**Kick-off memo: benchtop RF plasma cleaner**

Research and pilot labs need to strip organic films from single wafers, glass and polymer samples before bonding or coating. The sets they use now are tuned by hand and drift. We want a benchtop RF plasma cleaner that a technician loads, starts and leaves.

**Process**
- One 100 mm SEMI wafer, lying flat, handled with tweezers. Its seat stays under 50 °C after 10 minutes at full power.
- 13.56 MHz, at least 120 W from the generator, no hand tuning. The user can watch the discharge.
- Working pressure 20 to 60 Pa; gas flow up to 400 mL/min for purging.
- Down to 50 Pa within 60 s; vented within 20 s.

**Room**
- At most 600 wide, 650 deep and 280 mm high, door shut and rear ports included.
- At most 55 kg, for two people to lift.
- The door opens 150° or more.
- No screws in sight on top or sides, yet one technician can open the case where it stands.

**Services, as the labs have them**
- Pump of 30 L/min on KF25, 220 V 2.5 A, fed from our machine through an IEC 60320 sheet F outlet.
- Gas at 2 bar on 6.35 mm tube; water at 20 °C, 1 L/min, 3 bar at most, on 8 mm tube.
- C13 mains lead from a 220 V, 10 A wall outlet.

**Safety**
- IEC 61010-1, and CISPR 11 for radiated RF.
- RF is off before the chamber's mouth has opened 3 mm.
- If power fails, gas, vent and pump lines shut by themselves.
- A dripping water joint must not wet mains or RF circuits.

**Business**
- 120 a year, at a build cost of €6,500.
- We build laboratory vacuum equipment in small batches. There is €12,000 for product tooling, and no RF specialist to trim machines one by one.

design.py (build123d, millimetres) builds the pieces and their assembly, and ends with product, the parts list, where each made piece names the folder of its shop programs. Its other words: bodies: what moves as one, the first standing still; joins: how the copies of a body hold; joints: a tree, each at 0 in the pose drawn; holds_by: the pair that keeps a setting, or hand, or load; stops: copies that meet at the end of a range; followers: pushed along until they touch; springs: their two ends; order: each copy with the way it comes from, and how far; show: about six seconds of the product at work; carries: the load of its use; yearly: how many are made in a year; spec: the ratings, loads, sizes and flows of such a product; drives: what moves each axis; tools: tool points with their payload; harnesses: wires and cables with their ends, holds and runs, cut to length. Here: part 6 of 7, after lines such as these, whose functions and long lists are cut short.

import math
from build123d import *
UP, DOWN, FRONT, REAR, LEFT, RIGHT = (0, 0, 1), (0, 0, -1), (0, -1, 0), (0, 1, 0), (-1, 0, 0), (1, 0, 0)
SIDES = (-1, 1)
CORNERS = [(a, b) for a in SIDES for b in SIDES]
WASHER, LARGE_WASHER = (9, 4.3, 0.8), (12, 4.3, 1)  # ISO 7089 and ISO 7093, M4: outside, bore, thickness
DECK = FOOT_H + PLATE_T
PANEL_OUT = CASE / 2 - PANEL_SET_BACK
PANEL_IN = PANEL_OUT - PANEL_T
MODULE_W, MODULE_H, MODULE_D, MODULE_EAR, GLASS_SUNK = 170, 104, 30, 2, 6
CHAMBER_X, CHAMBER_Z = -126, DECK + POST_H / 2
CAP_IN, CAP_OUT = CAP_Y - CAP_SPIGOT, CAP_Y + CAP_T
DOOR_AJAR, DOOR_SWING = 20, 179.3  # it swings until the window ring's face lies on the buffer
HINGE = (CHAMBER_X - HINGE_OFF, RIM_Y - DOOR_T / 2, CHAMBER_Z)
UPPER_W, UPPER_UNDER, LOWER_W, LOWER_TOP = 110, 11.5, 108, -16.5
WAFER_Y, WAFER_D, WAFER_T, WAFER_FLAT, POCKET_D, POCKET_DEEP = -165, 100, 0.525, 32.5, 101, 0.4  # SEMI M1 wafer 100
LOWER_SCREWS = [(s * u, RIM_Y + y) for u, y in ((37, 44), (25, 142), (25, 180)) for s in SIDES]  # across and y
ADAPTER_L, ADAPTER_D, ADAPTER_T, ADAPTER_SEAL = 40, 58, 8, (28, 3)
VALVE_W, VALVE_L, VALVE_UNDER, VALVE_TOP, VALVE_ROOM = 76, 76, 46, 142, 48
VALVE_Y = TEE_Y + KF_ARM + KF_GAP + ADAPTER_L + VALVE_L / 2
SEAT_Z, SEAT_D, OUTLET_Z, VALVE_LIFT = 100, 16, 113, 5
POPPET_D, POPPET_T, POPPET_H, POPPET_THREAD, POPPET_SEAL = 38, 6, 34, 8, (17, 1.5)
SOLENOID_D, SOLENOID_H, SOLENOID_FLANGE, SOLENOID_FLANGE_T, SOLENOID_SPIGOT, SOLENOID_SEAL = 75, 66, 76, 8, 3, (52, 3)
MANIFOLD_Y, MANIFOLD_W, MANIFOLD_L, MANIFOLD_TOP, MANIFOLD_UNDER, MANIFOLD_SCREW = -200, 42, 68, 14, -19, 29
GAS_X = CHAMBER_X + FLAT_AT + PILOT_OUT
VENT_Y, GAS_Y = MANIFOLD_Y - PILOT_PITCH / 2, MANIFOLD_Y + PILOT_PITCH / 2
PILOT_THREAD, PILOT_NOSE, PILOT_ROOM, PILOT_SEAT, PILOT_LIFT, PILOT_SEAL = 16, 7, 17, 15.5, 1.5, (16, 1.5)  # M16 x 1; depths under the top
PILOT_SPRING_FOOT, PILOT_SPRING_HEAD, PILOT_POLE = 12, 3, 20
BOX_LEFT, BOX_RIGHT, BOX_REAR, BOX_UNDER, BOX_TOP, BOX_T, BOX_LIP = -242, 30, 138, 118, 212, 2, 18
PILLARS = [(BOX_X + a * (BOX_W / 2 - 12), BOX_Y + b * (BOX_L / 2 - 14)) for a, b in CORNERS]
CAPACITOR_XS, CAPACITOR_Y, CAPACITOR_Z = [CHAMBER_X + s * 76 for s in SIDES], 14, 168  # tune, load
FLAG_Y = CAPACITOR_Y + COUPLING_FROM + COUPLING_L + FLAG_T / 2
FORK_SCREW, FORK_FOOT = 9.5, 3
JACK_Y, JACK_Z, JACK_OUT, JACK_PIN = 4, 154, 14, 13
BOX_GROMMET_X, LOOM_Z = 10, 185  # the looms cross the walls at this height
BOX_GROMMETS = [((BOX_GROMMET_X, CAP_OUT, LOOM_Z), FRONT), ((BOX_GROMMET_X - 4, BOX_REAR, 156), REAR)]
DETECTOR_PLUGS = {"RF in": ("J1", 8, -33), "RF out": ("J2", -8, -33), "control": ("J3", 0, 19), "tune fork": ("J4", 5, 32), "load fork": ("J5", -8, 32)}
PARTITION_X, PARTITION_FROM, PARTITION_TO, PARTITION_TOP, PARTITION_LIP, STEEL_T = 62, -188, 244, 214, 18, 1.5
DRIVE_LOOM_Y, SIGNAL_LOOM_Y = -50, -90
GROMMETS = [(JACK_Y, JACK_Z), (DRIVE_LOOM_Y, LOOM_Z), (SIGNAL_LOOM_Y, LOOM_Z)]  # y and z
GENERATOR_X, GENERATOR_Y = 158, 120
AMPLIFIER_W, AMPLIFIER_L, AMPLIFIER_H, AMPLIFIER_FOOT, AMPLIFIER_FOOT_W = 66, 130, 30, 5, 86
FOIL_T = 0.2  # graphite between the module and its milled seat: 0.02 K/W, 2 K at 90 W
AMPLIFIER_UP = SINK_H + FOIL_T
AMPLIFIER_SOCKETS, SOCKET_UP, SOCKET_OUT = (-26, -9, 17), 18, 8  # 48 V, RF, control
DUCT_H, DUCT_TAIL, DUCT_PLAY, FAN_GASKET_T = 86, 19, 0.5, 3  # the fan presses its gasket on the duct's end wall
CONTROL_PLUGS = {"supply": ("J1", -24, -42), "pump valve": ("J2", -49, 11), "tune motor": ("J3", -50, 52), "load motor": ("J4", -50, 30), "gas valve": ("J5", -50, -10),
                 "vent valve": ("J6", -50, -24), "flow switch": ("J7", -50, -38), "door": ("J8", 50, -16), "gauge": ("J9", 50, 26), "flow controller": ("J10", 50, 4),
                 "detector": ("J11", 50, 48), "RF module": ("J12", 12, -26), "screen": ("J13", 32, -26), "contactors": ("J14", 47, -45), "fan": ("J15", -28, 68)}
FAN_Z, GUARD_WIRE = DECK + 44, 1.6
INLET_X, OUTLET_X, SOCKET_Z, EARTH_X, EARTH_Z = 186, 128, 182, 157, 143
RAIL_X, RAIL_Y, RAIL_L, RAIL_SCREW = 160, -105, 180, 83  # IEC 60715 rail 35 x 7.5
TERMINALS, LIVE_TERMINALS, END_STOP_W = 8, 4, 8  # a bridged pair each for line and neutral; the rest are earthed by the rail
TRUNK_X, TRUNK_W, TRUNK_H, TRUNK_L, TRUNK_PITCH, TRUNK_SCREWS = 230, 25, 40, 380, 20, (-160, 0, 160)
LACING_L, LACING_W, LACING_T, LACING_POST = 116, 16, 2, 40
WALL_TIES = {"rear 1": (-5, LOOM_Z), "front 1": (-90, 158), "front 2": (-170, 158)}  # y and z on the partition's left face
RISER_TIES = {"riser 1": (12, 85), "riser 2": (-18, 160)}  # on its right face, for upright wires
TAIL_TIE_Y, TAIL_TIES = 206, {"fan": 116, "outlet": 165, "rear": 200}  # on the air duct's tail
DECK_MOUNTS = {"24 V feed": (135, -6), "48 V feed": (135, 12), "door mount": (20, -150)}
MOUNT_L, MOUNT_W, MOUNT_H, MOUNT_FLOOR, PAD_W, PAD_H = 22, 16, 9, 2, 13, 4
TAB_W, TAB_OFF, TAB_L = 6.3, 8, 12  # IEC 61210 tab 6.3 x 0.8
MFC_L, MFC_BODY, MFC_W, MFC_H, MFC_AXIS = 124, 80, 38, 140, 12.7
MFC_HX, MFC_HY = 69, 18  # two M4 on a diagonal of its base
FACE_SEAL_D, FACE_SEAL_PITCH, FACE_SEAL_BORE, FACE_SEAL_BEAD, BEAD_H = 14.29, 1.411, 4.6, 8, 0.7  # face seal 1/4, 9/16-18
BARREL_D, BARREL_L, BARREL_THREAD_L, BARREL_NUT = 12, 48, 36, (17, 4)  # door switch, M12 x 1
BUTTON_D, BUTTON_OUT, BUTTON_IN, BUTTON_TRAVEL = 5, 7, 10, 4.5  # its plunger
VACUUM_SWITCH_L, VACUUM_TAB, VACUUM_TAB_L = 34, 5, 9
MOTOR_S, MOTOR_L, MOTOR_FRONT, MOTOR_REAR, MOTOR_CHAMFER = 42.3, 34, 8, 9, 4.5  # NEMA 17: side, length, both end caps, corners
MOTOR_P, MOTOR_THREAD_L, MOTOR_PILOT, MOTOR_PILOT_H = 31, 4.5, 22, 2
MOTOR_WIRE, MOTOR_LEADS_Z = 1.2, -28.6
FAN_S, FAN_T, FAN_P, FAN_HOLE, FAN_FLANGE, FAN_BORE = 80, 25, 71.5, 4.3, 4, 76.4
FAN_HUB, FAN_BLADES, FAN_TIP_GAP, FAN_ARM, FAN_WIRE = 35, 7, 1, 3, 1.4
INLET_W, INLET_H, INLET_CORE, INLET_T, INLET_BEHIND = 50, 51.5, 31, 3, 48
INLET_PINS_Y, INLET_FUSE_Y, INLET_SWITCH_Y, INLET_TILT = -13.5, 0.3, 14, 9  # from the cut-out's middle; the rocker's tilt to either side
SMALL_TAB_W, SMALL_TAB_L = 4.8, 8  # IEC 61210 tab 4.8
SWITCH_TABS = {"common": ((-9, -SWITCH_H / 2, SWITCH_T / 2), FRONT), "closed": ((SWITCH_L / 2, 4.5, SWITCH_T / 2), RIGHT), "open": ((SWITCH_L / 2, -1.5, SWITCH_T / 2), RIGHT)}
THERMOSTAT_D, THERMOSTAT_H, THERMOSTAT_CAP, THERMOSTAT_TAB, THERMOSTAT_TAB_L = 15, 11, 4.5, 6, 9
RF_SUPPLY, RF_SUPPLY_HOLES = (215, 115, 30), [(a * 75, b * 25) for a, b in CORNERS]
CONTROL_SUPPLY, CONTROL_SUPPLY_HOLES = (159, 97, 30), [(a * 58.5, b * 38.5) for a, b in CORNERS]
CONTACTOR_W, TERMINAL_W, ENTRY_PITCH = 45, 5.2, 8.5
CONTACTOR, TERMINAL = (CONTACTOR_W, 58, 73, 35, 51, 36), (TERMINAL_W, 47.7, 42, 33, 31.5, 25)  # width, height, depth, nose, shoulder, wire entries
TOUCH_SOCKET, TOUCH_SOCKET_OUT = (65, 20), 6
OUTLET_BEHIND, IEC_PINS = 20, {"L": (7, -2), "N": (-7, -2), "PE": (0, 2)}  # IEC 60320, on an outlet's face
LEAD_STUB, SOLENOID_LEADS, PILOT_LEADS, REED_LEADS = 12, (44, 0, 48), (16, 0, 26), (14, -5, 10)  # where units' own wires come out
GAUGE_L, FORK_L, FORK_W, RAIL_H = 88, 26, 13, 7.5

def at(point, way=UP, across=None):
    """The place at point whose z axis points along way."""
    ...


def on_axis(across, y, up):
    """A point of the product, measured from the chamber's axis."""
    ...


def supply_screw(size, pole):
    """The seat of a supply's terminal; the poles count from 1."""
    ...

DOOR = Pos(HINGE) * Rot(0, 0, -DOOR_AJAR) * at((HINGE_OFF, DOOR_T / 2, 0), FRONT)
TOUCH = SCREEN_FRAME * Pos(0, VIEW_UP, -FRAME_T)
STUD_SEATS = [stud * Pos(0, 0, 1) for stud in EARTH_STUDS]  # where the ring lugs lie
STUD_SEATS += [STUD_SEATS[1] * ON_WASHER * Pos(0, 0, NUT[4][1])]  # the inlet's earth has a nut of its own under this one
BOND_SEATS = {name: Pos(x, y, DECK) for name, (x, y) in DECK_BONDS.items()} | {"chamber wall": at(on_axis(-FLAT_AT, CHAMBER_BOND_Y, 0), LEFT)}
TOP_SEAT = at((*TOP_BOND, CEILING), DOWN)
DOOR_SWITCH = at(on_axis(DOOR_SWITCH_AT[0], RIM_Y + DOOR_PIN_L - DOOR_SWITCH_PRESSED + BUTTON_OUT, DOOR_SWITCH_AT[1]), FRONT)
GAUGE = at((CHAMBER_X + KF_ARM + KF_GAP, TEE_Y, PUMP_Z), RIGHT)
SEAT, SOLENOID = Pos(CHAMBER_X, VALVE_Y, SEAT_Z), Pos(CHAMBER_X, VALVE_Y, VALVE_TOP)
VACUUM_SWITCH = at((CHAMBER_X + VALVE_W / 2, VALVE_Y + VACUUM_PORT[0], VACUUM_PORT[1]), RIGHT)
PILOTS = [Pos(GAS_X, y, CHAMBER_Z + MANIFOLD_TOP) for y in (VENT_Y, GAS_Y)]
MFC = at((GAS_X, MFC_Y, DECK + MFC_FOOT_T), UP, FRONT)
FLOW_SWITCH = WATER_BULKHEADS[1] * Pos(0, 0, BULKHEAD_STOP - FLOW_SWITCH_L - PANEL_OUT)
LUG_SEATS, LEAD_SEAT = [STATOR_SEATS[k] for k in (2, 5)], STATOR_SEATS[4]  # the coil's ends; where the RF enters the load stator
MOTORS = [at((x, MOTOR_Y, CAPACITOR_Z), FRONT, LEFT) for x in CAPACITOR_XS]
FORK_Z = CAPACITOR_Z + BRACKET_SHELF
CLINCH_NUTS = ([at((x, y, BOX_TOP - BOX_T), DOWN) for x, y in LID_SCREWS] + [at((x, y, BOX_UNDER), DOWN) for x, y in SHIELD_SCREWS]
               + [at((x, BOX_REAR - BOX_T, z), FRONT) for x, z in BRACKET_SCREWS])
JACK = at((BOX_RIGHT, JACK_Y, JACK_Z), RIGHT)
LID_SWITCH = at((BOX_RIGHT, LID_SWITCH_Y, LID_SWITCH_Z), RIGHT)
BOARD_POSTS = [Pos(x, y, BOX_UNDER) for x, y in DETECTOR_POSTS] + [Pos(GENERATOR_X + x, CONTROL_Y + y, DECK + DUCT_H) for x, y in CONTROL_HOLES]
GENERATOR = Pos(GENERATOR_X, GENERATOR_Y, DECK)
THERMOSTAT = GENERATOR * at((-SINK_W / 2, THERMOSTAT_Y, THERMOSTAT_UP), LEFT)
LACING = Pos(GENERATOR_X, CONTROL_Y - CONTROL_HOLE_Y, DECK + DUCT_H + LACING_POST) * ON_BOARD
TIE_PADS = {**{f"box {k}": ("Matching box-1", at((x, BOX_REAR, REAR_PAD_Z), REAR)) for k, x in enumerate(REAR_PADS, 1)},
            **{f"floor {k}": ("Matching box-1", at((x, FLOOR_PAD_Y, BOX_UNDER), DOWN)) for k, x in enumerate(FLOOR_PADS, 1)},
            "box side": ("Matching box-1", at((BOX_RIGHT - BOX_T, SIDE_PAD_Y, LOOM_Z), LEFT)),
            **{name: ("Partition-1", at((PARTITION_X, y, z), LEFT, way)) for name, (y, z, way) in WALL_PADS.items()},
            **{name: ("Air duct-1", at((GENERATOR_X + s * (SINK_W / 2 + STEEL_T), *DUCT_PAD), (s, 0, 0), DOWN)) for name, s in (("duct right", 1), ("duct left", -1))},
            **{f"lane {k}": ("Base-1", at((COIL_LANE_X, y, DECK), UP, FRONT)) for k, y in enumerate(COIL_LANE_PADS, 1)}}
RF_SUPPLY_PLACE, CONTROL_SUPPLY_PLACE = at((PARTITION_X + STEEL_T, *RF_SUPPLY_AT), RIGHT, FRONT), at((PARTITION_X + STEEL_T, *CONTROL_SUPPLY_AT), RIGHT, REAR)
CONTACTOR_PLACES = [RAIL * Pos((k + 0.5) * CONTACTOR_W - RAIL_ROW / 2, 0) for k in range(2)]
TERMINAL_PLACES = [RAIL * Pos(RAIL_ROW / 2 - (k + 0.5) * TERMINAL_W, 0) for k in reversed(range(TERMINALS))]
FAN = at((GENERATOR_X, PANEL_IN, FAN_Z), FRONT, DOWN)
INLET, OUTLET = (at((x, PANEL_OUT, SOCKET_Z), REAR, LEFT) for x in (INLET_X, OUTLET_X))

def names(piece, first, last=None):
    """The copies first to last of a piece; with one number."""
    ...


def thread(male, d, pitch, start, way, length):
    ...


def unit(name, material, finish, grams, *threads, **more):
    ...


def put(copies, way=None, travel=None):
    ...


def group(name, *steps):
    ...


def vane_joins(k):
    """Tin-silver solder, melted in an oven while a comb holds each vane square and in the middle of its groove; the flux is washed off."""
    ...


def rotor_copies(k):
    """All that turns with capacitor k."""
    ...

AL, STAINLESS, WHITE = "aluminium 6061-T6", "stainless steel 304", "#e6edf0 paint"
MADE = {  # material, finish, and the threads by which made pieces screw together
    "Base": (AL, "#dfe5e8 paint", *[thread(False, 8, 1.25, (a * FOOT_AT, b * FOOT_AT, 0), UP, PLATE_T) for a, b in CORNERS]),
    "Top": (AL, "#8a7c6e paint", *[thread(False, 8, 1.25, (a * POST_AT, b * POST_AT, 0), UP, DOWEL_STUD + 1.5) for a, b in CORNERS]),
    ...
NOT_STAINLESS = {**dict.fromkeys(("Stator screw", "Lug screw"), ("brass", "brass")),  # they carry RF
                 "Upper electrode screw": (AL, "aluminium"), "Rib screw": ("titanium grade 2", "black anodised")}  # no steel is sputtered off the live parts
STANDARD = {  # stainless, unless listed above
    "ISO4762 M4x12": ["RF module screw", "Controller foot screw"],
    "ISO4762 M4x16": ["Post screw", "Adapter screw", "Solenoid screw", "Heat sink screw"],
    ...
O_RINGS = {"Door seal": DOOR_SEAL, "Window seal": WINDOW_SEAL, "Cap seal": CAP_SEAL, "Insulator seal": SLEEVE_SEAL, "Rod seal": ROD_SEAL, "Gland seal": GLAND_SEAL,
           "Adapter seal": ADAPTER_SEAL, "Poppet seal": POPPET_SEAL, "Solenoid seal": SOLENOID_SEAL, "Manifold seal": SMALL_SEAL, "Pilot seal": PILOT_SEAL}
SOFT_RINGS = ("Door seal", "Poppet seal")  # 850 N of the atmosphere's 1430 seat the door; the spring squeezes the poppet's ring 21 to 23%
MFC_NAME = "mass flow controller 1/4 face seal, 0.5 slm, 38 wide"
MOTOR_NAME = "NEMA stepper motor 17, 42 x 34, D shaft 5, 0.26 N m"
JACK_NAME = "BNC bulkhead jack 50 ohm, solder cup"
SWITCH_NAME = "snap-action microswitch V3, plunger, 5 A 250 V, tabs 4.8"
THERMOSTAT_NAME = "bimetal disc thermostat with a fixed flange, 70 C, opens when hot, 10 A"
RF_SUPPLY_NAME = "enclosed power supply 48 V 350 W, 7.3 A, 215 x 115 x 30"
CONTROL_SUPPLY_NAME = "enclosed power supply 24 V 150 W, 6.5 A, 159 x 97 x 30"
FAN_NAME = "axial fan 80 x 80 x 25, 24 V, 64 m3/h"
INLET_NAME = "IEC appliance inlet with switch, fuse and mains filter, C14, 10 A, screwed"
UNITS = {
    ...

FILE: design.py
    "Flow controller block": unit(MFC_NAME, "stainless steel 316", "stainless", 581, *[thread(True, FACE_SEAL_D, FACE_SEAL_PITCH, (s * (MFC_L / 2 - 1.5), 0, MFC_AXIS), (-s, 0, 0), 11.5) for s in SIDES],
                                  *[thread(False, 4, 0.7, (s * MFC_HX / 2, s * MFC_HY / 2, 0), UP, 5) for s in SIDES]),
    "Flow controller case": unit(MFC_NAME, "aluminium sheet and electronics", "grey paint", 300),
    "Pillar": unit("male-female hexagon standoff M4 x 80 + 8, 8 across flats", "brass", "nickel", 37, thread(True, 4, 0.7, (0, 0, 0), DOWN, 8), thread(False, 4, 0.7, (0, 0, BOX_UNDER - DECK), DOWN, 10)),
    "Rotor bush": unit("flanged sintered bush 6 x 10 x 10, flange 14 x 2", "sintered bronze SINT-A50, oil-soaked", "bronze", 4.3),
    "Light fork": unit("slotted optical sensor, slot 5, NPN, 5 V 15 mA, with leads", "PBT", "black plastic", 4),
    "Motor caps": unit(MOTOR_NAME, "die-cast aluminium", "aluminium", 53.2, *[thread(False, 3, 0.5, (a * MOTOR_P / 2, b * MOTOR_P / 2, 0), DOWN, MOTOR_THREAD_L) for a, b in CORNERS]),
    "Motor stator": unit(MOTOR_NAME, "laminated steel", "black paint", 162.6),
    "Motor shaft": unit(MOTOR_NAME, "stainless steel 303", "ground steel", 4.1),
    "Motor leads": unit(MOTOR_NAME, "copper wire in pvc", "red plastic", 0.23),
    "Lid switch": unit(SWITCH_NAME, "pbt", "black plastic", 6),
    "Lid switch plunger": unit(SWITCH_NAME, "pbt", "red plastic", 0.1),
    "RF jack": unit(JACK_NAME, "brass, nickel plated", "nickel", 8, thread(True, 9.5, 0.794, (0, 0, 0), DOWN, 8)),
    "RF jack nut": unit(JACK_NAME, "brass, nickel plated", "nickel", 1.4, thread(False, 9.5, 0.794, (0, 0, 0), UP, 2.4)),
    "Grommet": unit("rubber grommet for a 25 mm hole, 25 x 19, 1.5 mm panel", "rubber", "black rubber", 3, flexible=True),
    "Box grommet": unit("rubber grommet for a 25 mm hole, 25 x 19, 2 mm panel", "rubber", "black rubber", 3, flexible=True),
    "RF supply": unit(RF_SUPPLY_NAME, "aluminium", "aluminium", 760, *[thread(False, 4, 0.7, (x, y, 0), UP, 4) for x, y in RF_SUPPLY_HOLES]),
    "RF supply cover": unit(RF_SUPPLY_NAME, "pc", "clear", 2.6),
    "Control supply": unit(CONTROL_SUPPLY_NAME, "aluminium", "aluminium", 480, *[thread(False, 3, 0.5, (x, y, 0), UP, 3) for x, y in CONTROL_SUPPLY_HOLES]),
    "Control supply cover": unit(CONTROL_SUPPLY_NAME, "pc", "clear", 2),
    "RF module": unit("RF generator module 13.56 MHz 150 W, 50 ohm, 48 V", "aluminium and electronics", "aluminium", 650),
    "Thermal foil": unit(f"graphite thermal pad {AMPLIFIER_FOOT_W} x {AMPLIFIER_L} x {FOIL_T}", "graphite", "dark grey plastic", 2.5),
    "Thermostat flange": unit(THERMOSTAT_NAME, "aluminium", "aluminium", 2.3),
    "Thermostat": unit(THERMOSTAT_NAME, "phenolic", "black plastic", 3.8),
    "Fan frame": unit(FAN_NAME, "pbt, glass-filled", "black plastic", 43.5),
    "Fan rotor": unit(FAN_NAME, "pbt, glass-filled, on a steel ring magnet", "dark grey plastic", 30),
    "Fan leads": unit(FAN_NAME, "copper wire in pvc", "red and black plastic", 0.18),
    "Fan guard": unit("wire finger guard 80", "steel", "chrome", 15),
    "Fan gasket": unit(f"self-adhesive fan gasket {FAN_S} x {FAN_GASKET_T}", "EPDM foam", "black rubber", 0.5),
    "Mains inlet": unit(INLET_NAME, "pa6", "black plastic", 95),
    "Mains rocker": unit(INLET_NAME, "pc", "red plastic", 1.5),
    "Pump outlet": unit("IEC appliance outlet sheet F, 10 A 250 V, screwed", "pa6", "black plastic", 14),
    "Rail": unit(f"top-hat rail 35 x 7.5 x {RAIL_L}", "steel", "zinc steel", 62),
    "Contactor": unit("contactor 3-pole 9 A, coil 24 V DC", "PA6-GF30 V0", "light grey plastic", 290),  # with the iron of a DC coil
    "Rail terminal": unit("rail terminal 2.5 mm2 24 A", "PA6-GF30 V0", "light grey plastic", 7.3),
    "Earth terminal": unit("rail earth terminal 2.5 mm2, its foot clamps the rail", "PA6-GF30 V0", "#8fb52a plastic", 10),
    "Terminal bridge": unit("plug-in bridge for rail terminals, 2 poles at 5.2, 24 A", "copper in PA6", "red plastic", 1.2),
    "Lacing post": unit(f"male-female hexagon standoff M3 x {LACING_POST} + 6, 5.5 across flats", "brass", "nickel", 7.5, thread(True, 3, 0.5, (0, 0, 0), DOWN, 6), thread(False, 3, 0.5, (0, 0, LACING_POST), DOWN, 7.5)),
    "Tie mount": unit(f"saddle mount for cable ties, {MOUNT_L} x {MOUNT_W}, for a screw M4", "PA6", "white plastic", 1.8),
    "Tie pad": unit(f"self-adhesive mount for cable ties, {PAD_W} x {PAD_W}", "ABS", "white plastic", 0.35),
    "Rail end clip": unit("end clip for rail 35", "PA6", "grey plastic", 8),
    "Wire duct": unit(f"slotted wiring duct 25 x 40 x {TRUNK_L}", "PVC", "grey plastic", 75),
    "Wire duct cover": unit(f"wiring duct cover 25 x {TRUNK_L}", "PVC", "grey plastic", 24, flexible=True),
}
PIECES = {name: {"folder": name.lower().replace(" ", "_"), "material": material, "finish": finish, **({"threads": threads} if threads else {})} for name, (material, finish, *threads) in MADE.items()}
PIECES |= {name: {"bought": size, "material": STAINLESS, "finish": "stainless"} for size, uses in STANDARD.items() for name in uses}
PIECES |= {name: PIECES[name] | {"material": material, "finish": finish} for name, (material, finish) in NOT_STAINLESS.items()}
PIECES |= {name: {"bought": "ORING {}x{}".format(*ring) + " 60 Shore A" * (name in SOFT_RINGS), "material": "rubber FKM", "finish": "black rubber"} for name, ring in O_RINGS.items()}
PIECES |= UNITS
PIECES["Chamber"]["inside"] = "black anodised"

PILOT_Z = CHAMBER_Z + MANIFOLD_TOP
PILOT_VALVES = [(1, "vent valve", VENT_Y), (2, "gas valve", GAS_Y)]
ROTORS = [(1, "tune capacitor", CAPACITOR_XS[0]), (2, "load capacitor", CAPACITOR_XS[1])]
PUMP_PORT = (CHAMBER_X, VALVE_Y + VALVE_L / 2 + ADAPTER_L, OUTLET_Z)
IN_PLASMA = on_axis(0, WAFER_Y, 0)
DOOR_SHUT, DOOR_OPEN = -DOOR_AJAR, DOOR_SWING - DOOR_AJAR
BEHIND_DOOR, OFF_DOOR = (tuple(s * Plane(DOOR).z_dir) for s in SIDES)


# Wiring. In a run, a number is a free length and a point is where the fitter leads it.


def point(place, *local):
    return tuple(round(v, 2) for v in (place * Pos(*local)).position)


def end(on, by, where, out, **more):
    return {"on": on, "by": by, "at": where, "out": out, **more}


def poles(on, by, pins, out, **more):
    """Single terminals that stand at their own places."""
    return end(on, by, tuple(round(sum(v) / len(pins), 2) for v in zip(*pins.values())), out, pins=pins, **more)


def ring(on, seat, out, **more):
    return end(on, "ring M4", point(seat, 0, 0), out, row=tuple(Plane(seat).z_dir), **more)


def bond(seat, out):
    return ring(f"Bonding screw-{list(BOND_SEATS).index(seat) + 1}", BOND_SEATS[seat], out)


def control(*sockets):
    """Like plugs are told apart by the colour of their housings."""
    return {CONTROL_PLUGS[name][0]: {"board": "Control board-1", "ref": CONTROL_PLUGS[name][0], "keyed": "housing colour"} for name in sockets}


def detector(socket):
    return {"board": "Detector board-1", "ref": DETECTOR_PLUGS[socket][0], "keyed": "housing colour"}


def terminal(k, side):
    return end(RAIL_TERMINALS[k], "ferrule", point(TERMINAL_PLACES[k], 0, -side[0] * TERMINAL[1] / 2, TERMINAL[5]), side)


def contactor(k, side, **entries):
    pins = {pin: point(CONTACTOR_PLACES[k - 1], n * ENTRY_PITCH, -side[0] * CONTACTOR[1] / 2, CONTACTOR[5]) for pin, n in entries.items()}
    return poles(f"Contactor-{k}", "ferrule", pins, side)


def control_supply(**screws):
    return poles("Control supply-1", "fork M4", {pin: point(CONTROL_SUPPLY_PLACE, *supply_screw(CONTROL_SUPPLY, k)) for pin, k in screws.items()}, REAR, row=RIGHT)


def rf_supply(**screws):
    return poles("RF supply-1", "fork M4", {pin: point(RF_SUPPLY_PLACE, *supply_screw(RF_SUPPLY, k)) for pin, k in screws.items()}, FRONT, row=RIGHT)


def module_socket(k, by, **more):
    return end("RF module-1", by, point(GENERATOR, AMPLIFIER_SOCKETS[k], -AMPLIFIER_L / 2 - SOCKET_OUT, AMPLIFIER_UP + SOCKET_UP), FRONT, row=RIGHT, **more)


def inlet_tabs(*pins):
    return poles("Mains inlet-1", "flag 4.8", {pin: point(INLET, -IEC_PINS[pin][0], INLET_PINS_Y + IEC_PINS[pin][1], -INLET_BEHIND - SMALL_TAB_L / 2) for pin in pins}, DOWN)


def lid_tab(contact, out):
    return end("Lid switch-1", "spade 4.8", point(LID_SWITCH * at(*SWITCH_TABS[contact]), 0, 0, 1), out)


def tie(on, where, along):
    return {"tie": on, "at": where, "along": along}


def laced(socket, d):
    """On the lacing bar, in line with a socket. d, here and below, is the bundle's diameter."""
    return tie("Lacing bar-1", point(LACING, CONTROL_PLUGS[socket][1], 0, LACING_T + d / 2), FRONT)


def on_wall(name, d):
    return tie("Partition-1", (PARTITION_X - d / 2, *WALL_TIES[name]), REAR)


def on_riser(name, d):
    return tie("Partition-1", (PARTITION_X + STEEL_T + d / 2, *RISER_TIES[name]), UP)


def on_tail(name, d):
    return tie("Air duct-1", (TAIL_TIES[name], TAIL_TIE_Y, DECK + DUCT_H + STEEL_T + d / 2), RIGHT)


def on_mount(name, d):
    return tie(f"Tie mount-{list(DECK_MOUNTS).index(name) + 1}", (*DECK_MOUNTS[name], DECK + MOUNT_H + d / 2), RIGHT)


def on_pad(name, d):
    _, pad = TIE_PADS[name]
    return tie(f"Tie pad-{list(TIE_PADS).index(name) + 1}", point(pad, 0, 0, PAD_H + d / 2), tuple(Plane(pad).x_dir))


def breakout(where, along):
    return {"at": where, "along": along}


def in_duct(*via):
    return {"via": list(via), "in": "Wire duct-1"}


def sleeved(*via):
    """A second insulation, where mains wires lie on sheet metal and where mains and low voltage come near each other."""
    return {"via": list(via), "cover": "grey sleeve"}


def slot(y):
    """The way out through the wire duct's slot at y."""
    return (TRUNK_X - TRUNK_W / 2, y, TRUNK_Z)


def earth_lead(name, after, start, finish, *way):
    return {"name": name, "after": after, "ends": {"a": start, "b": finish}, "runs": [["a", *way, "b"]], "wires": [["PE", "a.1", "b.1", EARTH]]}


def panel_earth(side, stud, out, length, led, **when):
    """From a panel's stud down to the base."""
    return earth_lead(f"Earth of the {side} panel", "Rail screw-1", ring(f"Earth stud-{stud}", STUD_SEATS[stud - 1], DOWN, **when), bond(side, out), length, led)


def unit_leads(socket, unit_end, size, amps, *leads):
    """A unit's own wires, each as net, pin of the socket and colour."""
    return [[net, f"{socket}.{pin}", f"{unit_end}.{k}", f"{size} {colour}", amps] for k, (net, pin, colour) in enumerate(leads, 1)]


def cable(kind, start, finish, *cores):
    """The cores take the first end's pins in turn; each is net, pin at the second end, colour and amps."""
    return {"kind": kind, "from": start, "to": finish, "cores": [[net, str(k), str(pin), *rest] for k, (net, pin, *rest) in enumerate(cores, 1)]}


LINE, NEUTRAL, EARTH = (f"1.5 mm2 {colour}" for colour in ("brown", "blue", "green-yellow"))
RAIL_TERMINALS = names("Rail terminal", LIVE_TERMINALS) + names("Earth terminal", TERMINALS - LIVE_TERMINALS)
TERMINAL_NAMES = ("L1", "L2", "N1", "N2", "PE1", "PE2", "PE3", "PE4")
TRUNK_Z = DECK + TERMINAL[5]
SLOTS = {"48 V": 10, "24 V": -10, "earth": -50, "live": -70, "K2": -90, "K1": -130}  # where wires leave the duct

MAINS = {
    "name": "Mains", "after": "@rear",
    "ends": {"inlet": inlet_tabs("L", "N"), "stud": ring("Earth stud-2", STUD_SEATS[4], RIGHT),
             "outlet": poles("Pump outlet-1", "spade 4.8", {pin: point(OUTLET, x, y, -OUTLET_BEHIND - 1) for pin, (x, y) in IEC_PINS.items()}, FRONT),
             **{name: terminal(k, RIGHT) for k, name in enumerate(TERMINAL_NAMES)},
             **{f"K{k}": contactor(k, RIGHT, T1=2, T2=1) for k in (1, 2)},
             "24 V": control_supply(L=1, N=2, PE=3), "48 V": rf_supply(L=1, N=2, PE=3)},
    "holds": {"tail 1": on_tail("outlet", 6.2), "tail 2": on_tail("rear", 7.2), "corner": breakout((TRUNK_X, TAIL_TIE_Y + 4, 95), DOWN),
              **{f"at {name}": breakout((TRUNK_X, y + 12, TRUNK_Z - 8), FRONT) for name, y in list(SLOTS.items())[:-1]},
              **{name: on_mount(name, 6.2) for name in ("24 V feed", "48 V feed")}, **{name: on_riser(name, 6.2) for name in RISER_TIES}},
    "runs": [sleeved("outlet", 80, (134, 205, 170), (145, 206, 140), "tail 1", 35, "tail 2", 60, (225, 208, 125), "corner"),
             ["stud", 65, (178, 230, 142), (176, 212, 134), "tail 2"], ["inlet", 110, (195, 197, 146), (228, 204, 140), "corner"],
             in_duct("corner", 218, (TRUNK_X, 205, 60), (TRUNK_X, 180, 55), "at 48 V", 20, "at 24 V", 40, "at earth", 20, "at live", 20, "at K2"),
             ["at 48 V", 106, slot(SLOTS["48 V"]), "48 V feed"], sleeved("48 V feed", 96, (75, 12, 54), "riser 1", 85, "riser 2", 75, (72, -12, 188), "48 V"),
             ["at 24 V", 106, slot(SLOTS["24 V"]), "24 V feed"], sleeved("24 V feed", 75, (92, 0, 62), "24 V"),
             *[[f"at {way}", 52, slot(SLOTS[way]), name] for name, way in zip(TERMINAL_NAMES, ["live"] * 4 + ["earth"] * 4)],
             ["at K2", 48, slot(SLOTS["K2"]), "K2"], ["at K2", 86, (TRUNK_X, -116, 56), slot(SLOTS["K1"]), "K1"]],
    "wires": [["L", "inlet.L", "L1.1", LINE, 4.5], ["N", "inlet.N", "N1.1", NEUTRAL, 4.5], ["PE", "stud.1", "PE4.1", EARTH],
              ["L", "L2.1", "24 V.L", LINE, 0.7], ["N", "N2.1", "24 V.N", NEUTRAL, 0.7], ["PE", "PE1.1", "24 V.PE", EARTH],
              ["L RF", "K1.T1", "48 V.L", LINE, 2], ["N RF", "K1.T2", "48 V.N", NEUTRAL, 2], ["PE", "PE2.1", "48 V.PE", EARTH],
              ["L pump", "K2.T1", "outlet.L", LINE, 2.5], ["N pump", "K2.T2", "outlet.N", NEUTRAL, 2.5], ["PE", "PE3.1", "outlet.PE", EARTH]],
}
COILS = {  # 24 V; they keep out of the mains' duct and cross under its branches
    "name": "Contactor coils", "after": "Rail screw-1",
    "ends": {**control("contactors"), **{f"K{k}": contactor(k, RIGHT, A1=-1, A2=-2) for k in (1, 2)}},
    "holds": {name: on_pad(name, d) for name, d in (("duct right", 6), ("lane 1", 6), ("lane 2", 6), ("lane 3", 5))},
    "runs": [["J14", 80, (216, 65, 167), "duct right"], sleeved("duct right", 100, (213, 40, 88), (207, 26, 58), "lane 1", 89, "lane 2", 47, "lane 3"),
             ["lane 3", 54, (209, -156, 56), "K1"], ["lane 2", 54, (209, -111, 58), "K2"]],
    "wires": [[net, f"J14.{k}", pin, "0.5 mm2 600 V violet", 0.17]
              for k, (net, pin) in enumerate((("WATER", "K1.A1"), ("K1_COIL", "K1.A2"), ("+24V_COILS", "K2.A1"), ("K2_COIL", "K2.A2")), 1)],
}
LINKS = [{"name": f"Feed of contactor {k}", "after": "Rail screw-1",
          "ends": {"L": terminal(line, LEFT), "N": terminal(line + 2, LEFT), "K": contactor(k, LEFT, L1=2, L2=1)},
          "runs": [["L", length, (x, -80, z), "K"], ["N", length + 10, (x - 4, -76, z), "K"]],
          "wires": [["L", "L.1", "K.L1", LINE, amps], ["N", "N.1", "K.L2", NEUTRAL, amps]]} for k, line, length, x, z, amps in ((1, 0, 95, 110, 54, 2), (2, 1, 48, 114, 74, 2.5))]
DRIVES = {
    "name": "Motors and valves", "after": "Wire duct screw-1",

    "ends": {**control("tune motor", "load motor", "pump valve", "gas valve", "vent valve", "flow switch"),
             **{name: end(f"Motor leads-{k}", "lead", point(MOTORS[k - 1], 0, -MOTOR_S / 2 - LEAD_STUB, MOTOR_LEADS_Z), UP, row=RIGHT) for k, name in ((1, "tune"), (2, "load"))},
             "pump": end("Pump solenoid-1", "lead", point(SOLENOID, *SOLENOID_LEADS), RIGHT, row=REAR),
             **{name: end(f"Pilot solenoid-{k}", "lead", point(PILOTS[k - 1], *PILOT_LEADS), RIGHT, row=REAR) for k, name in ((1, "vent"), (2, "gas"))},
             "water": end("Flow switch-1", "lead", point(FLOW_SWITCH, *REED_LEADS), UP, row=REAR),
             "heat": poles("Thermostat-1", "flag 6.3", {pin: point(THERMOSTAT, s * THERMOSTAT_TAB, 0, THERMOSTAT_H + THERMOSTAT_TAB_L / 2) for pin, s in zip("12", SIDES)}, UP),
             "vacuum": poles("Vacuum switch-1", "spade 6.3", {pin: point(VACUUM_SWITCH, s * VACUUM_TAB, 0, VACUUM_SWITCH_L + 1) for pin, s in zip("12", SIDES)}, RIGHT),
             "lid in": lid_tab("common", DOWN), "lid out": lid_tab("open", REAR)},
    "holds": {"bar": laced("tune motor", 6.8), "wall": breakout((PARTITION_X - 4, DRIVE_LOOM_Y, LOOM_Z), LEFT), "pillar": tie("Pillar-4", point(Pos(*PILLARS[3]), 0, 5.4, 85), DOWN),
              **{name: on_wall(name, d) for name, d in zip(WALL_TIES, (5.6, 3.4, 3.4))},
              **{name: on_pad(name, d) for name, d in (("rear 2", 5.6), ("box 1", 5.6), ("box 2", 2.4), ("box 3", 2.4), ("duct left", 2.4))}},
    "runs": [["J3", 142, (101, 120, 186), "bar"], ["J4", 120, (115, 105, 186), "bar"], *[[ref, length, "bar"] for ref, length in (("J2", 97), ("J5", 80), ("J6", 66), ("J7", 54))],
             {"via": ["bar", 140, (104, -35, 182), "wall", 60, (45, -35, LOOM_Z), "rear 1", 122, "rear 2", 76, (48, 146, 190), "box 1"], "cover": "braid"},
             ["box 1", 102, "box 2", 81, "box 3", 70, (-198, 168, 205), "tune"], ["box 1", 85, (-30, 172, 206), "load"],
             ["box 1", 140, (-20, 198, 196), "pump"], ["box 1", 125, (-12, 175, 160), "water"], ["box 1", 145, (-8, 160, 178), (8, 160, 135), (17, 140, 108), "pillar", 110, (8, 150, 58), (-15, 174, 70), "vacuum"],
             ["bar", 90, (102, 64, 172), (99, 60, 140), "duct left", 45, "heat"], ["rear 2", 95, (44, 85, 175), (37, 55, 168), "lid in"], ["rear 2", 50, "lid out"],
             ["wall", 65, (46, -60, 170), "front 1", 81, "front 2"], ["front 2", 85, (45, -190, 162), "gas"], ["front 2", 95, (40, -198, 162), (8, -204, 168), "vent"]],
    "wires": [*[wire for ref, name in (("J3", "tune"), ("J4", "load"))
                for wire in unit_leads(ref, name, "AWG26", 0.8, *[(f"{name.upper()}_{phase}", k, colour) for k, (phase, colour) in enumerate((("B1", "red"), ("B2", "blue"), ("A2", "green"), ("A1", "black")), 1)])],
              *unit_leads("J2", "pump", "AWG20", 1, ("+24V_PUMP", 3, "red"), ("PUMP_COIL", 1, "black")),
              *unit_leads("J5", "gas", "AWG24", 0.17, ("+24V_COILS", 2, "red"), ("GAS_COIL", 1, "black")),
              *unit_leads("J6", "vent", "AWG24", 0.17, ("+24V_COILS", 2, "red"), ("VENT_COIL", 1, "black")),
              *[[*link, "AWG24 white", 0.17] for link in (("DOOR", "J7.1", "heat.1"), ("COOL", "heat.2", "lid in.1"), ("LID", "lid out.1", "vacuum.1"),
                                                         ("VACUUM", "vacuum.2", "water.1"), ("WATER", "J7.2", "water.2"))]],
}
SIGNALS = {
    "name": "Instruments", "after": "Wire duct screw-1",
    "ends": {**control("detector", "gauge", "flow controller", "door"), "detector": detector("control"),
             "gauge": end("Gauge head-1", "D-sub 9", point(GAUGE, 0, 0, GAUGE_L), RIGHT, row=UP, exit=FRONT),
             "flow": end("Flow controller case-1", "D-sub 9", point(MFC, 0, 0, MFC_H), UP, row=REAR, exit=RIGHT),
             "door": end("Door switch-1", "M8 4", point(DOOR_SWITCH, 0, 0, -BARREL_L), REAR)},
    "holds": {"bar": laced("detector", 11.2), "wall": breakout((PARTITION_X - 10, SIGNAL_LOOM_Y, LOOM_Z), LEFT),
              **{name: on_pad(name, d) for name, d in (("box side", 5.2), ("gauge pad", 4.7), ("door pad", 4.3))}, "door mount": on_mount("door mount", 4.3)},
    "runs": [*[[ref, length, "bar"] for ref, length in (("J11", 140), ("J9", 116), ("J10", 92), ("J8", 72))], {"via": ["bar", 255, (170, -60, 182), "wall"], "cover": "ties"},
             ["wall", 145, (20, -75, LOOM_Z), (BOX_GROMMET_X, CAP_OUT, LOOM_Z), "box side", 95, (12, 65, 178), "detector"], ["wall", 78, "flow"],
             ["wall", 150, (24, -88, 155), (40, -75, 102), "gauge pad", 100, "gauge"],
             ["wall", 110, (34, -105, 168), "door pad", 85, (50, -146, 62), "door mount", 105, (GAS_X, -146, 66), "door"]],
    "cables": [cable("6x0.14 screened cable", "J11", "detector", ("+5V_OUT>+5V", 1, "brown", 0.05), ("GND", 2, "white", 0.05), ("MAGNITUDE", 3, "green"), ("PHASE", 4, "yellow"),
                     ("LOAD_END", 5, "grey"), ("TUNE_END", 6, "pink"), ("GND", 7, "screen")),
               cable("4x0.14 screened cable", "J9", "gauge", ("+24V_AUX", 3, "brown", 0.05), ("GND", 4, "white", 0.05), ("PRESSURE", 5, "green"), ("GND", 8, "yellow"), ("GND", 9, "screen")),
               cable("5x0.14 screened cable", "J10", "flow", ("+24V_AUX", 3, "brown", 0.25), ("GND", 4, "white", 0.25), ("FLOW_SET", 6, "grey"), ("FLOW", 2, "green"), ("GND", 7, "yellow"), ("GND", 9, "screen")),
               cable("2x0.25 cable", "J8", "door", ("+24V_AUX", 1, "brown", 0.17), ("DOOR", 4, "black", 0.17))],
}
HARNESSES = [
    {"name": "Light forks", "after": "Board screw-1",
     "ends": {"J4": detector("tune fork"), "J5": detector("load fork"),
              **{name: end(f"Light fork-{k}", "lead", (x + FORK_L / 2, FLAG_Y, FORK_Z + FORK_FOOT / 2), RIGHT, row=REAR) for k, name, x in zip((1, 2), ("tune", "load"), CAPACITOR_XS)}},
     "holds": {name: on_pad(name, d) for name, d in (("floor 1", 2.4), ("floor 2", 1.6), ("floor 3", 1.6))} | {"cell": breakout(point(at(*BOX_GROMMETS[1]), 0, 0, -10), FRONT)},
     "runs": [["tune", 70, (-170, 149, 128), (-182, 136, 113), "floor 3", 85, "floor 2", 69, "floor 1"], ["load", 70, (-18, 149, 128), (-28, 136, 113), "floor 1"],
              ["floor 1", 90, (4, 138, 114), (6, 150, 140), "cell"], ["cell", 50, (10, 106, 158), "J4"], ["cell", 50, (2, 106, 158), "J5"]],
     "wires": [wire for ref, name in (("J4", "tune"), ("J5", "load")) for wire in unit_leads(ref, name, "AWG28", 0.02, ("+5V", 1, "brown"), (f"{name.upper()}_END", 2, "black"), ("GND", 3, "blue"))]},
    {"name": "RF lead in", "after": "Board screw-1", "ends": {"jack": end("RF jack-1", "solder", point(JACK, 0, 0, -JACK_PIN), LEFT), "pad": detector("RF in")},
     "runs": [["jack", 52, (7, 14, JACK_Z), (14, 30, 146), "pad"]], "wires": [["RF_IN", "jack.1", "pad.1", "AWG16 PTFE white", 1.7]]},
    {"name": "RF lead out", "after": "Stator screw-6", "ends": {"pad": detector("RF out") | {"after": "Board screw-1"}, "stator": ring("Stator screw-6", LEAD_SEAT * Pos(0, 0, LARGE_WASHER[2]), RIGHT)},
     "runs": [["pad", 43, (0, 26, 143), (-3, 14, 141), "stator"]], "wires": [["RF_OUT", "pad.1", "stator.1", "AWG16 PTFE white", 1.7]]},
    *LINKS, COILS,
    {"name": "48 V", "after": "Partition screw-1", "ends": {"supply": rf_supply(minus=6, plus=7), "module": module_socket(0, "pluggable 5.08 2")},
     "runs": [{"via": ["supply", 100, (96, 12, 135), (122, 16, 102), "module"], "cover": "twisted"}],
     "wires": [["+48V", "supply.plus", "module.1", "1.5 mm2 red", 5], ["0V", "supply.minus", "module.2", "1.5 mm2 black", 5]]},
    {"name": "24 V", "after": "Partition screw-1", "ends": {"supply": control_supply(minus=5, plus=6), **control("supply")}, "holds": {"bar": laced("supply", 4.4)},
     "runs": [["J1", 41, "bar"], {"via": ["bar", 138, (127, 20, 165), (116, -4, 128), (98, -8, 105), "supply"], "cover": "twisted"}],
     "wires": [["+24V", "supply.plus", "J1.1", "1 mm2 red", 3], ["GND", "supply.minus", "J1.2", "1 mm2 black", 3]]},
    {"name": "RF cable", "after": "Partition screw-1", "ends": {"module": module_socket(1, "BNC", amps=3), "jack": end("RF jack-1", "BNC", point(JACK, 0, 0, JACK_OUT), RIGHT, amps=3)},
     "runs": [["module", 140, (146, -14, 122), (112, -4, 152), "jack"]], "cables": [{"kind": "coax RG-400, 50 ohm", "d": 5, "from": "module", "to": "jack", "amps": 1.7}]},
    {"name": "Generator control", "after": "Wire duct screw-1", "ends": {**control("RF module"), "module": module_socket(2, "D-sub 9")}, "holds": {"bar": laced("RF module", 5)},
     "runs": [["J12", 60, "bar", 165, (173, -24, 138), "module"]],
     "cables": [cable("6x0.14 screened cable", "J12", "module", ("FORWARD", 1, "green"), ("REFLECTED", 2, "yellow"), ("RF_ON", 3, "brown"), ("RF_FAULT", 4, "pink"), ("RF_SET", 5, "grey"),
                      ("GND", 6, "white"), ("GND", 9, "screen"))]},
    {"name": "Screen", "after": "Wire duct screw-1", "holds": {"bar": laced("screen", 5)},
     "ends": {**control("screen"), "panel": end("Touch panel-1", "pluggable 3.81 5", point(TOUCH, *TOUCH_SOCKET, -MODULE_D - TOUCH_SOCKET_OUT), REAR, row=RIGHT)},
     "runs": [["J13", 61, "bar", 255, (185, -60, 160), "panel"]],
     "cables": [cable("4x0.14 screened cable, twisted pairs", "J13", "panel", ("+24V_AUX", 1, "brown", 0.25), ("GND", 2, "white", 0.25), ("BUS_A", 3, "green"), ("BUS_B", 4, "yellow"), ("GND", 5, "screen"))]},
    DRIVES, SIGNALS, MAINS,
    {"name": "Fan", "after": "@rear", "ends": {**control("fan"), "fan": end("Fan leads-1", "lead", point(FAN, 0, -FAN_S / 2 - LEAD_STUB, FAN_WIRE / 2), LEFT, row=UP)},
     "holds": {"tail": on_tail("fan", 2.4)}, "runs": [["fan", 76, (100, 236, 92), (101, 210, 124), "tail", 50, (124, 200, 140), (126, 190, 155), "J15"]],
     "wires": unit_leads("J15", "fan", "AWG24", 0.1, ("+24V_COILS", 2, "red"), ("FAN_COIL", 1, "black"))},
    earth_lead("Inlet earth", "Socket nut-1", poles("Mains inlet-1", "flag 4.8", {"1": inlet_tabs("PE")["at"]}, UP), ring("Earth stud-2", STUD_SEATS[1], UP), 95, (176, 194, 190), (162, 208, 188), (157, 236, 170)),
    earth_lead("Base earth", "Rail screw-1", terminal(TERMINALS - 1, LEFT), bond("rail", FRONT), 54, (120, -48, 62), (112, -62, 50)),
    earth_lead("Chamber earth", "Rail screw-1", bond("chamber wall", DOWN), bond("chamber", FRONT), 90, (-224, -174, 60)),
    panel_earth("front", 1, RIGHT, 115, (216, -234, 60)),
    panel_earth("left", 3, REAR, 115, (-233, 202, 60), after="@side 1"),
    panel_earth("right", 4, LEFT, 120, (213, -202, 60), after="@side 2"),
    earth_lead("Top earth", "Rail screw-1", bond("top", REAR), end("Earth tab-1", "spade 6.3", point(TOP_SEAT, TAB_OFF, 0, 4), DOWN),
               380, (202, -176, 70), (120, -185, 130), (150, -120, 150), (200, -135, 165)),  # long enough to stand the top beside the case before it is unplugged
]

product = {
    "name": "Benchtop RF plasma cleaner",
    "yearly": 120,
    "pieces": PIECES,
    "bodies": {
        "frame": ["Base-1"],
        "door": ["Door-1", "Door seal-1", "Window seal-1", "Window-1", "Window cushion-1", "Window mesh-1", "Window ring-1", "Ring lock screw-1", "Ring lock tip-1",
                 "Handle bar-1", *names("Handle post", 2), *names("Handle screw", 2), *names("Door magnet", 2), "Door pin-1"],
        **{name: rotor_copies(k) for k, name, _ in ROTORS},
        "pump valve": ["Poppet-1", "Poppet seal-1", "Seal keeper-1", "Keeper screw-1", "Pump solenoid plunger-1"],
        **{name: [f"Pilot plunger-{k}", f"Pilot tip-{k}"] for k, name, _ in PILOT_VALVES},
        "fan": ["Fan rotor-1"],
        "mains switch": ["Mains rocker-1"],
        "door switch": ["Door switch plunger-1"],
    },
    "joins": [
        *[[f"Foot pad-{k}", f"Foot-{k}", "glue"] for k in range(1, 5)],
        *[[stud, panel, "weld"] for stud, panel in zip(names("Earth stud", 4), ["Front panel-1", "Rear panel-1", *names("Side panel", 2)])],  # capacitor discharge
        *[[stud, "Screen frame-1", "press"] for stud in names("Screen stud", 4)],  # these studs and the nuts and standoffs below clinch themselves in
        *[[part, "Matching box-1", "press"] for part in names("Clinch nut", len(CLINCH_NUTS)) + names("Board standoff", 4) + ["Strap nut-1"]],
        *[[part, "Air duct-1", "press"] for part in names("Board standoff", 5, len(BOARD_POSTS))],
        *[[f"Terminal bridge-{(k + 1) // 2}", f"Rail terminal-{k}", "press"] for k in range(1, LIVE_TERMINALS + 1)],
        *[[f"Tie pad-{k}", wall, "glue"] for k, (wall, _) in enumerate(TIE_PADS.values(), 1)],
        *[[f"Rotor bush-{k}", f"End plate-{k}", "press"] for k in range(1, 5)],  # r7 in H7, drawn at size; the flange is captive between plate and rotor
        *vane_joins(1), *vane_joins(2),  # lead-free, in a comb jig
        ["Wiper block-1", "End plate-1", "press"], ["Wiper block-2", "End plate-3", "press"],
        *[["Matching coil-1", lug, "solder"] for lug in names("Coil lug", 2)],
        ["Gas elbow pipe-1", "Face seal gland-1", "weld"], ["Gas feed pipe-1", "Face seal gland-2", "weld"],  # orbital TIG
        *[[fitting, tube, "crimp"] for fitting, tube in (  # ferrules, which the fittings' nuts swage on
            ("Flow switch-1", "Water return pipe-1"), ("Water port nuts-1", "Water feed pipe-1"), ("Water port nuts-2", "Flow switch-1"),
            ("Gas connector-1", "Gas elbow pipe-1"), ("Gas port nuts-1", "Gas feed pipe-1"))],
        *[[f"Water union-{k}", tube, "crimp"] for k, pipe in enumerate(("Water feed pipe-1", "Water return pipe-1"), 1) for tube in ("Cooling tube-1", pipe)],  # their nuts close PTFE ferrules round the tubes, which they don't mark
        ["Door buffer-1", "Post-3", "glue"], ["Fan gasket-1", "Fan frame-1", "glue"], ["Hot sign-1", "Front panel-1", "glue"],  # self-adhesive
        *[["Partition bead-1", part, "glue"] for part in ("Base-1", "Partition-1")], *[[plug, "Base-1", "glue"] for plug in names("Groove plug", 2)],  # silicone sticks by itself
        ["Cooling tube-1", "Cooling block-1", "glue"],  # heat-conducting vacuum epoxy
        *[[pin, "Hinge yoke-1", "glue"] for pin in names("Hinge pin", 2)], *[[dowel, "Top-1", "glue"] for dowel in names("Top dowel", 4)], ["Door pin-1", "Door-1", "glue"],  # thread lock
        ["Poppet-1", "Pump solenoid plunger-1", "glue"], ["Keeper screw-1", "Poppet-1", "glue"],  # thread lock of a vacuum grade
        ["Window mesh-1", "Window ring-1", "glue"],  # silver-filled silicone, all round the busbar
        ["Wafer-1", "Lower electrode-1", "rests"],
        ["Door seal-1", "Door-1", "snap"],  # in its dovetail
        ["Touch glass-1", "Touch panel-1", "glue"],  # bonded by the unit's maker
        *[[half, flange, "clamp"] for k, port in enumerate(("KF adapter-1", "KF adapter-2", "Gauge port-1"), 1) for half in names("KF clamp half", 2 * k - 1, 2 * k) for flange in (port, "KF tee-1")],
        ["Wire duct cover-1", "Wire duct-1", "snap"],
        *[[grommet, "Matching box-1", "snap"] for grommet in names("Box grommet", len(BOX_GROMMETS))], *[[grommet, "Partition-1", "snap"] for grommet in names("Grommet", len(GROMMETS))],
        *[[clip, "Rail-1", "clamp"] for clip in names("Rail end clip", 2)],
    ],
    "joints": [
        {"name": "door", "type": "hinge", "on": "frame", "moves": "door", "at": HINGE, "axis": DOWN, "range": [DOOR_SHUT, DOOR_OPEN], "holds_by": "hand"},  # free when open; two magnets hold it shut with about 18 N
        *[{"name": name, "type": "hinge", "on": "frame", "moves": name, "at": (x, CAPACITOR_Y, CAPACITOR_Z), "axis": REAR, "range": [-90, 90]} for _, name, x in ROTORS],
        {"name": "pump valve", "type": "slide", "on": "frame", "moves": "pump valve", "at": (CHAMBER_X, VALVE_Y, VALVE_TOP), "axis": UP, "range": [0, VALVE_LIFT]},
        *[{"name": name, "type": "slide", "on": "frame", "moves": name, "at": (GAS_X, y, PILOT_Z), "axis": UP, "range": [0, PILOT_LIFT]} for _, name, y in PILOT_VALVES],
        {"name": "fan", "type": "hinge", "on": "frame", "moves": "fan", "at": (GENERATOR_X, PANEL_IN, FAN_Z), "axis": FRONT},
        {"name": "mains switch", "type": "hinge", "on": "frame", "moves": "mains switch", "at": (INLET_X, PANEL_OUT + INLET_T - 1, SOCKET_Z + INLET_SWITCH_Y), "axis": UP,
         "range": [0, 2 * INLET_TILT], "holds_by": ["Mains rocker-1", "Mains inlet-1"]},
        {"name": "door switch", "type": "slide", "on": "frame", "moves": "door switch", "at": point(DOOR_SWITCH, 0, 0), "axis": REAR, "range": [0, BUTTON_TRAVEL]},
    ],
    "followers": [{"joint": "door switch", "between": ["Door switch plunger-1", "Door pin-1"], "toward": -1}],
    "stops": [
        {"joint": "door", "at": DOOR_SHUT, "between": ["Door-1", "Chamber-1"]},
        {"joint": "door", "at": DOOR_OPEN, "between": ["Window ring-1", "Door buffer-1"]},
        *[{"joint": "door switch", "at": travel, "between": ["Door switch plunger-1", "Door switch-1"]} for travel in (0, BUTTON_TRAVEL)],
        {"joint": "pump valve", "at": 0, "between": ["Poppet-1", "Valve block-1"]},
        {"joint": "pump valve", "at": VALVE_LIFT, "between": ["Pump solenoid plunger-1", "Pump solenoid-1"]},
        *[{"joint": name, "at": 0, "between": [f"Pilot tip-{k}", "Gas manifold-1"]} for k, name, _ in PILOT_VALVES],
        *[{"joint": name, "at": PILOT_LIFT, "between": [f"Pilot plunger-{k}", f"Pilot solenoid-{k}"]} for k, name, _ in PILOT_VALVES],
    ],
    "springs": [
        {"copy": "Pump valve spring-1", "from": ["pump valve", (CHAMBER_X, VALVE_Y, SEAT_Z + POPPET_T)], "to": ["frame", (CHAMBER_X, VALVE_Y, VALVE_TOP - SOLENOID_SPIGOT)]},
        *[{"copy": f"Pilot spring-{k}", "from": [name, (GAS_X, y, PILOT_Z - PILOT_SPRING_FOOT)], "to": ["frame", (GAS_X, y, PILOT_Z - PILOT_SPRING_HEAD)]} for k, name, y in PILOT_VALVES],
    ],
    "drives": [
        *[{"joint": name, "by": [f"Motor caps-{k}", f"Motor shaft-{k}"], "rated": 0.13, "peak": 0.26, "speed": 90, "brake": False} for k, name, _ in ROTORS],
        {"joint": "pump valve", "by": ["Pump solenoid-1", "Pump solenoid plunger-1"], "rated": 100, "peak": 135, "speed": 50, "brake": False},
        *[{"joint": name, "by": [f"Pilot solenoid-{k}", f"Pilot plunger-{k}"], "rated": 6, "peak": 8, "speed": 75, "brake": False} for k, name, _ in PILOT_VALVES],
    ],
    "tools": [{"on": "Lower electrode-1", "at": on_axis(0, WAFER_Y, LOWER_TOP), "payload_kg": 0.5}],
    "carries": [{"on": ["Lower electrode-1"], "newtons": 5}],
    # Supplies
    #   220 V AC, 4.5 A: inlet (fuse T6.3 A, two-pole switch, filter) to the rail terminals, and on to the control supply and both contactors, 1.5 mm2 in the wire duct.
    #   Earth: inlet, rear stud, earth terminals; from these to both supplies, the pump outlet and the base, and from the base to the panels, the top and the chamber.
    #   24 V DC, 3 A (5.4 A while the pump valve lifts): control supply to the control board, 1 mm2.
    #   48 V DC, 5 A at full power: contactor 1 feeds the RF supply, which feeds the RF module, 1.5 mm2.
    #   Pump, 220 V 2.5 A: contactor 2 feeds the pump outlet, 1.5 mm2.
    # Loads, by the control board's fuses
    #   T1.6 A: pump solenoid (3.3 A for 0.2 s to lift, then 1 A in the coil and 0.55 A in the fuse), low-side switch. Left on, it blows the fuse or its own thermal cut-off.
    #   T2 A: tune and load motors, chopper drivers, 0.8 A.
    #   T1.25 A: gas and vent pilots (0.17 A), fan (0.1 A) and the coil of contactor 2 (0.17 A), low-side switches.
    #   T1.25 A: gauge and flow controller (analogue), touch panel (RS-485), the interlock, and the 5 V converter.
    #   F250 mA, behind that converter: detector board and light forks (0.05 A); their thinnest conductor bears 1 A.
    # Interlock: the contacts of door switch, heat sink thermostat, matching lid switch, vacuum switch and flow switch lie in series with the coil of contactor 1;
    #   each takes the RF supply off the mains. Door and vacuum switch each guard the open chamber alone; the processor reads the chain behind the first and at its end,
    #   and starts no run unless it has seen both open.
    #   The machine has no stop button; the inlet's switch cuts both poles.
    # RF: module, 50 ohm coax, jack, detector board, load stator, coil, tune stator, tune rotor, wiper, strap, feedthrough, carrier, rib, upper electrode;
    #   back through the lower electrode, the rear cap, the matching box and the coax's screen. The detector's ground plane is earthed to the box by its four standoffs.
    #   The load capacitor, 100 to 1780 pF to earth, brings 0.9 to 42 ohms up to 50; coil and tune capacitor cancel an electrode of 65 pF or more, and this one has about 90.
    "harnesses": HARNESSES,
    "order": [
        put("Base-1"),
        *[step for k in range(1, 5) for step in (group(f"foot {k}", put(f"Foot-{k}"), put(f"Foot pad-{k}", DOWN, 10), put(f"Foot nut-{k}", UP, 35)), put(f"@foot {k}", DOWN, 30))],
        put(names("Post", 4), UP, 20), put(names("Post screw", 8), DOWN, 50), put("Door buffer-1", FRONT, 20),
        put(names("Pillar", 4), UP, 200), put(names("Tie mount", len(DECK_MOUNTS)), UP, 200), put(names("Tie mount screw", len(DECK_MOUNTS)), UP, 200),
        put(names("Tie pad", 13, len(TIE_PADS)), UP, 200),

        group("screen frame", put("Screen frame-1"), put(names("Screen stud", 4), FRONT, 15)),
        group("front", put("Front panel-1"), put("Earth stud-1", REAR, 15), put("Hot sign-1", FRONT, 15),
              put("Bezel-1", FRONT, 15), put("@screen frame", REAR, 20), put(names("Bezel screw", 4), REAR, 20),
              put(["Touch panel-1", "Touch glass-1"], REAR, 20), put(names("Screen nut", 4), REAR, 40)),

        group("live electrode", put("Electrode rib-1"), put("Upper electrode-1", DOWN, 10), put(names("Upper electrode screw", 4), DOWN, 20)),
        group("carrier", put("Electrode carrier-1"), put("Feedthrough rod-1", REAR, 20), put("Feedthrough washer-1", FRONT, 20), put("Feedthrough nut-1", FRONT, 20),
              put(names("Standoff bush", 4), FRONT, 25), put("Carrier ceramic-1", REAR, 60), put("Rod seal-1", REAR, 35)),
        group("cooler", put("Cooling block-1"), put("Cooling tube-1", UP, 30)),
        group("shelf", put("Lower electrode-1"), put(names("Peg", 2), UP, 20)),
        group("cap", put("Rear cap-1"), put("@cooler", FRONT, 70), put(names("Cooling block screw", 3), FRONT, 210),
              put("@shelf", FRONT, 220), put(names("Lower electrode screw", len(LOWER_SCREWS)), UP, 120),
              put(names("Gland seal", 2), REAR, 60), put(names("Gland nut", 2), REAR, 60),
              put("Insulator seal-1", REAR, 50), put("Feedthrough insulator-1", REAR, 70), put(names("Insulator screw", 3), REAR, 60),
              put("@carrier", FRONT, 230), put(names("Standoff washer", 4), FRONT, 190), put(names("Standoff screw", 4), FRONT, 210),
              put("Adapter seal-1", REAR, 50), put("KF adapter-1", REAR, 50), put(names("Adapter screw", 4), REAR, 60),
              put("Cap seal-1", FRONT, 210)),
        group("gas elbow", put("Face seal gland-1"), put("Face seal nut-1", FRONT, 45), put("Gas elbow pipe-1", FRONT, 10)),
        group("manifold", put("Gas manifold-1"), put(names("Pilot seal", 2), UP, 10),
              put(["Pilot plunger-1", "Pilot tip-1"], UP, 20), put(["Pilot plunger-2", "Pilot tip-2"], UP, 40), put(names("Pilot spring", 2), UP, 40), put(names("Pilot solenoid", 2), UP, 35),
              put(["Vent filter-1", "Gas connector-1"], DOWN, 15), put("@gas elbow", DOWN, 25), put(names("Manifold seal", 2), LEFT, 10)),
        group("poppet", put("Poppet-1"), put("Poppet seal-1", DOWN, 10), put("Seal keeper-1", DOWN, 10), put("Keeper screw-1", DOWN, 15), put("Pump solenoid plunger-1", UP, 15)),
        group("pump valve", put("Valve block-1"), put("@poppet", UP, 55), put("Pump valve spring-1", UP, 80), put("Solenoid seal-1", UP, 45),
              put("Pump solenoid-1", UP, 45), put(names("Solenoid screw", 4), UP, 75),
              put("Adapter seal-2", FRONT, 10), put("KF adapter-2", FRONT, 10), put(names("Adapter screw", 5, 8), FRONT, 55),
              put(["Vacuum switch port-1", "Vacuum switch-1"], RIGHT, 20)),
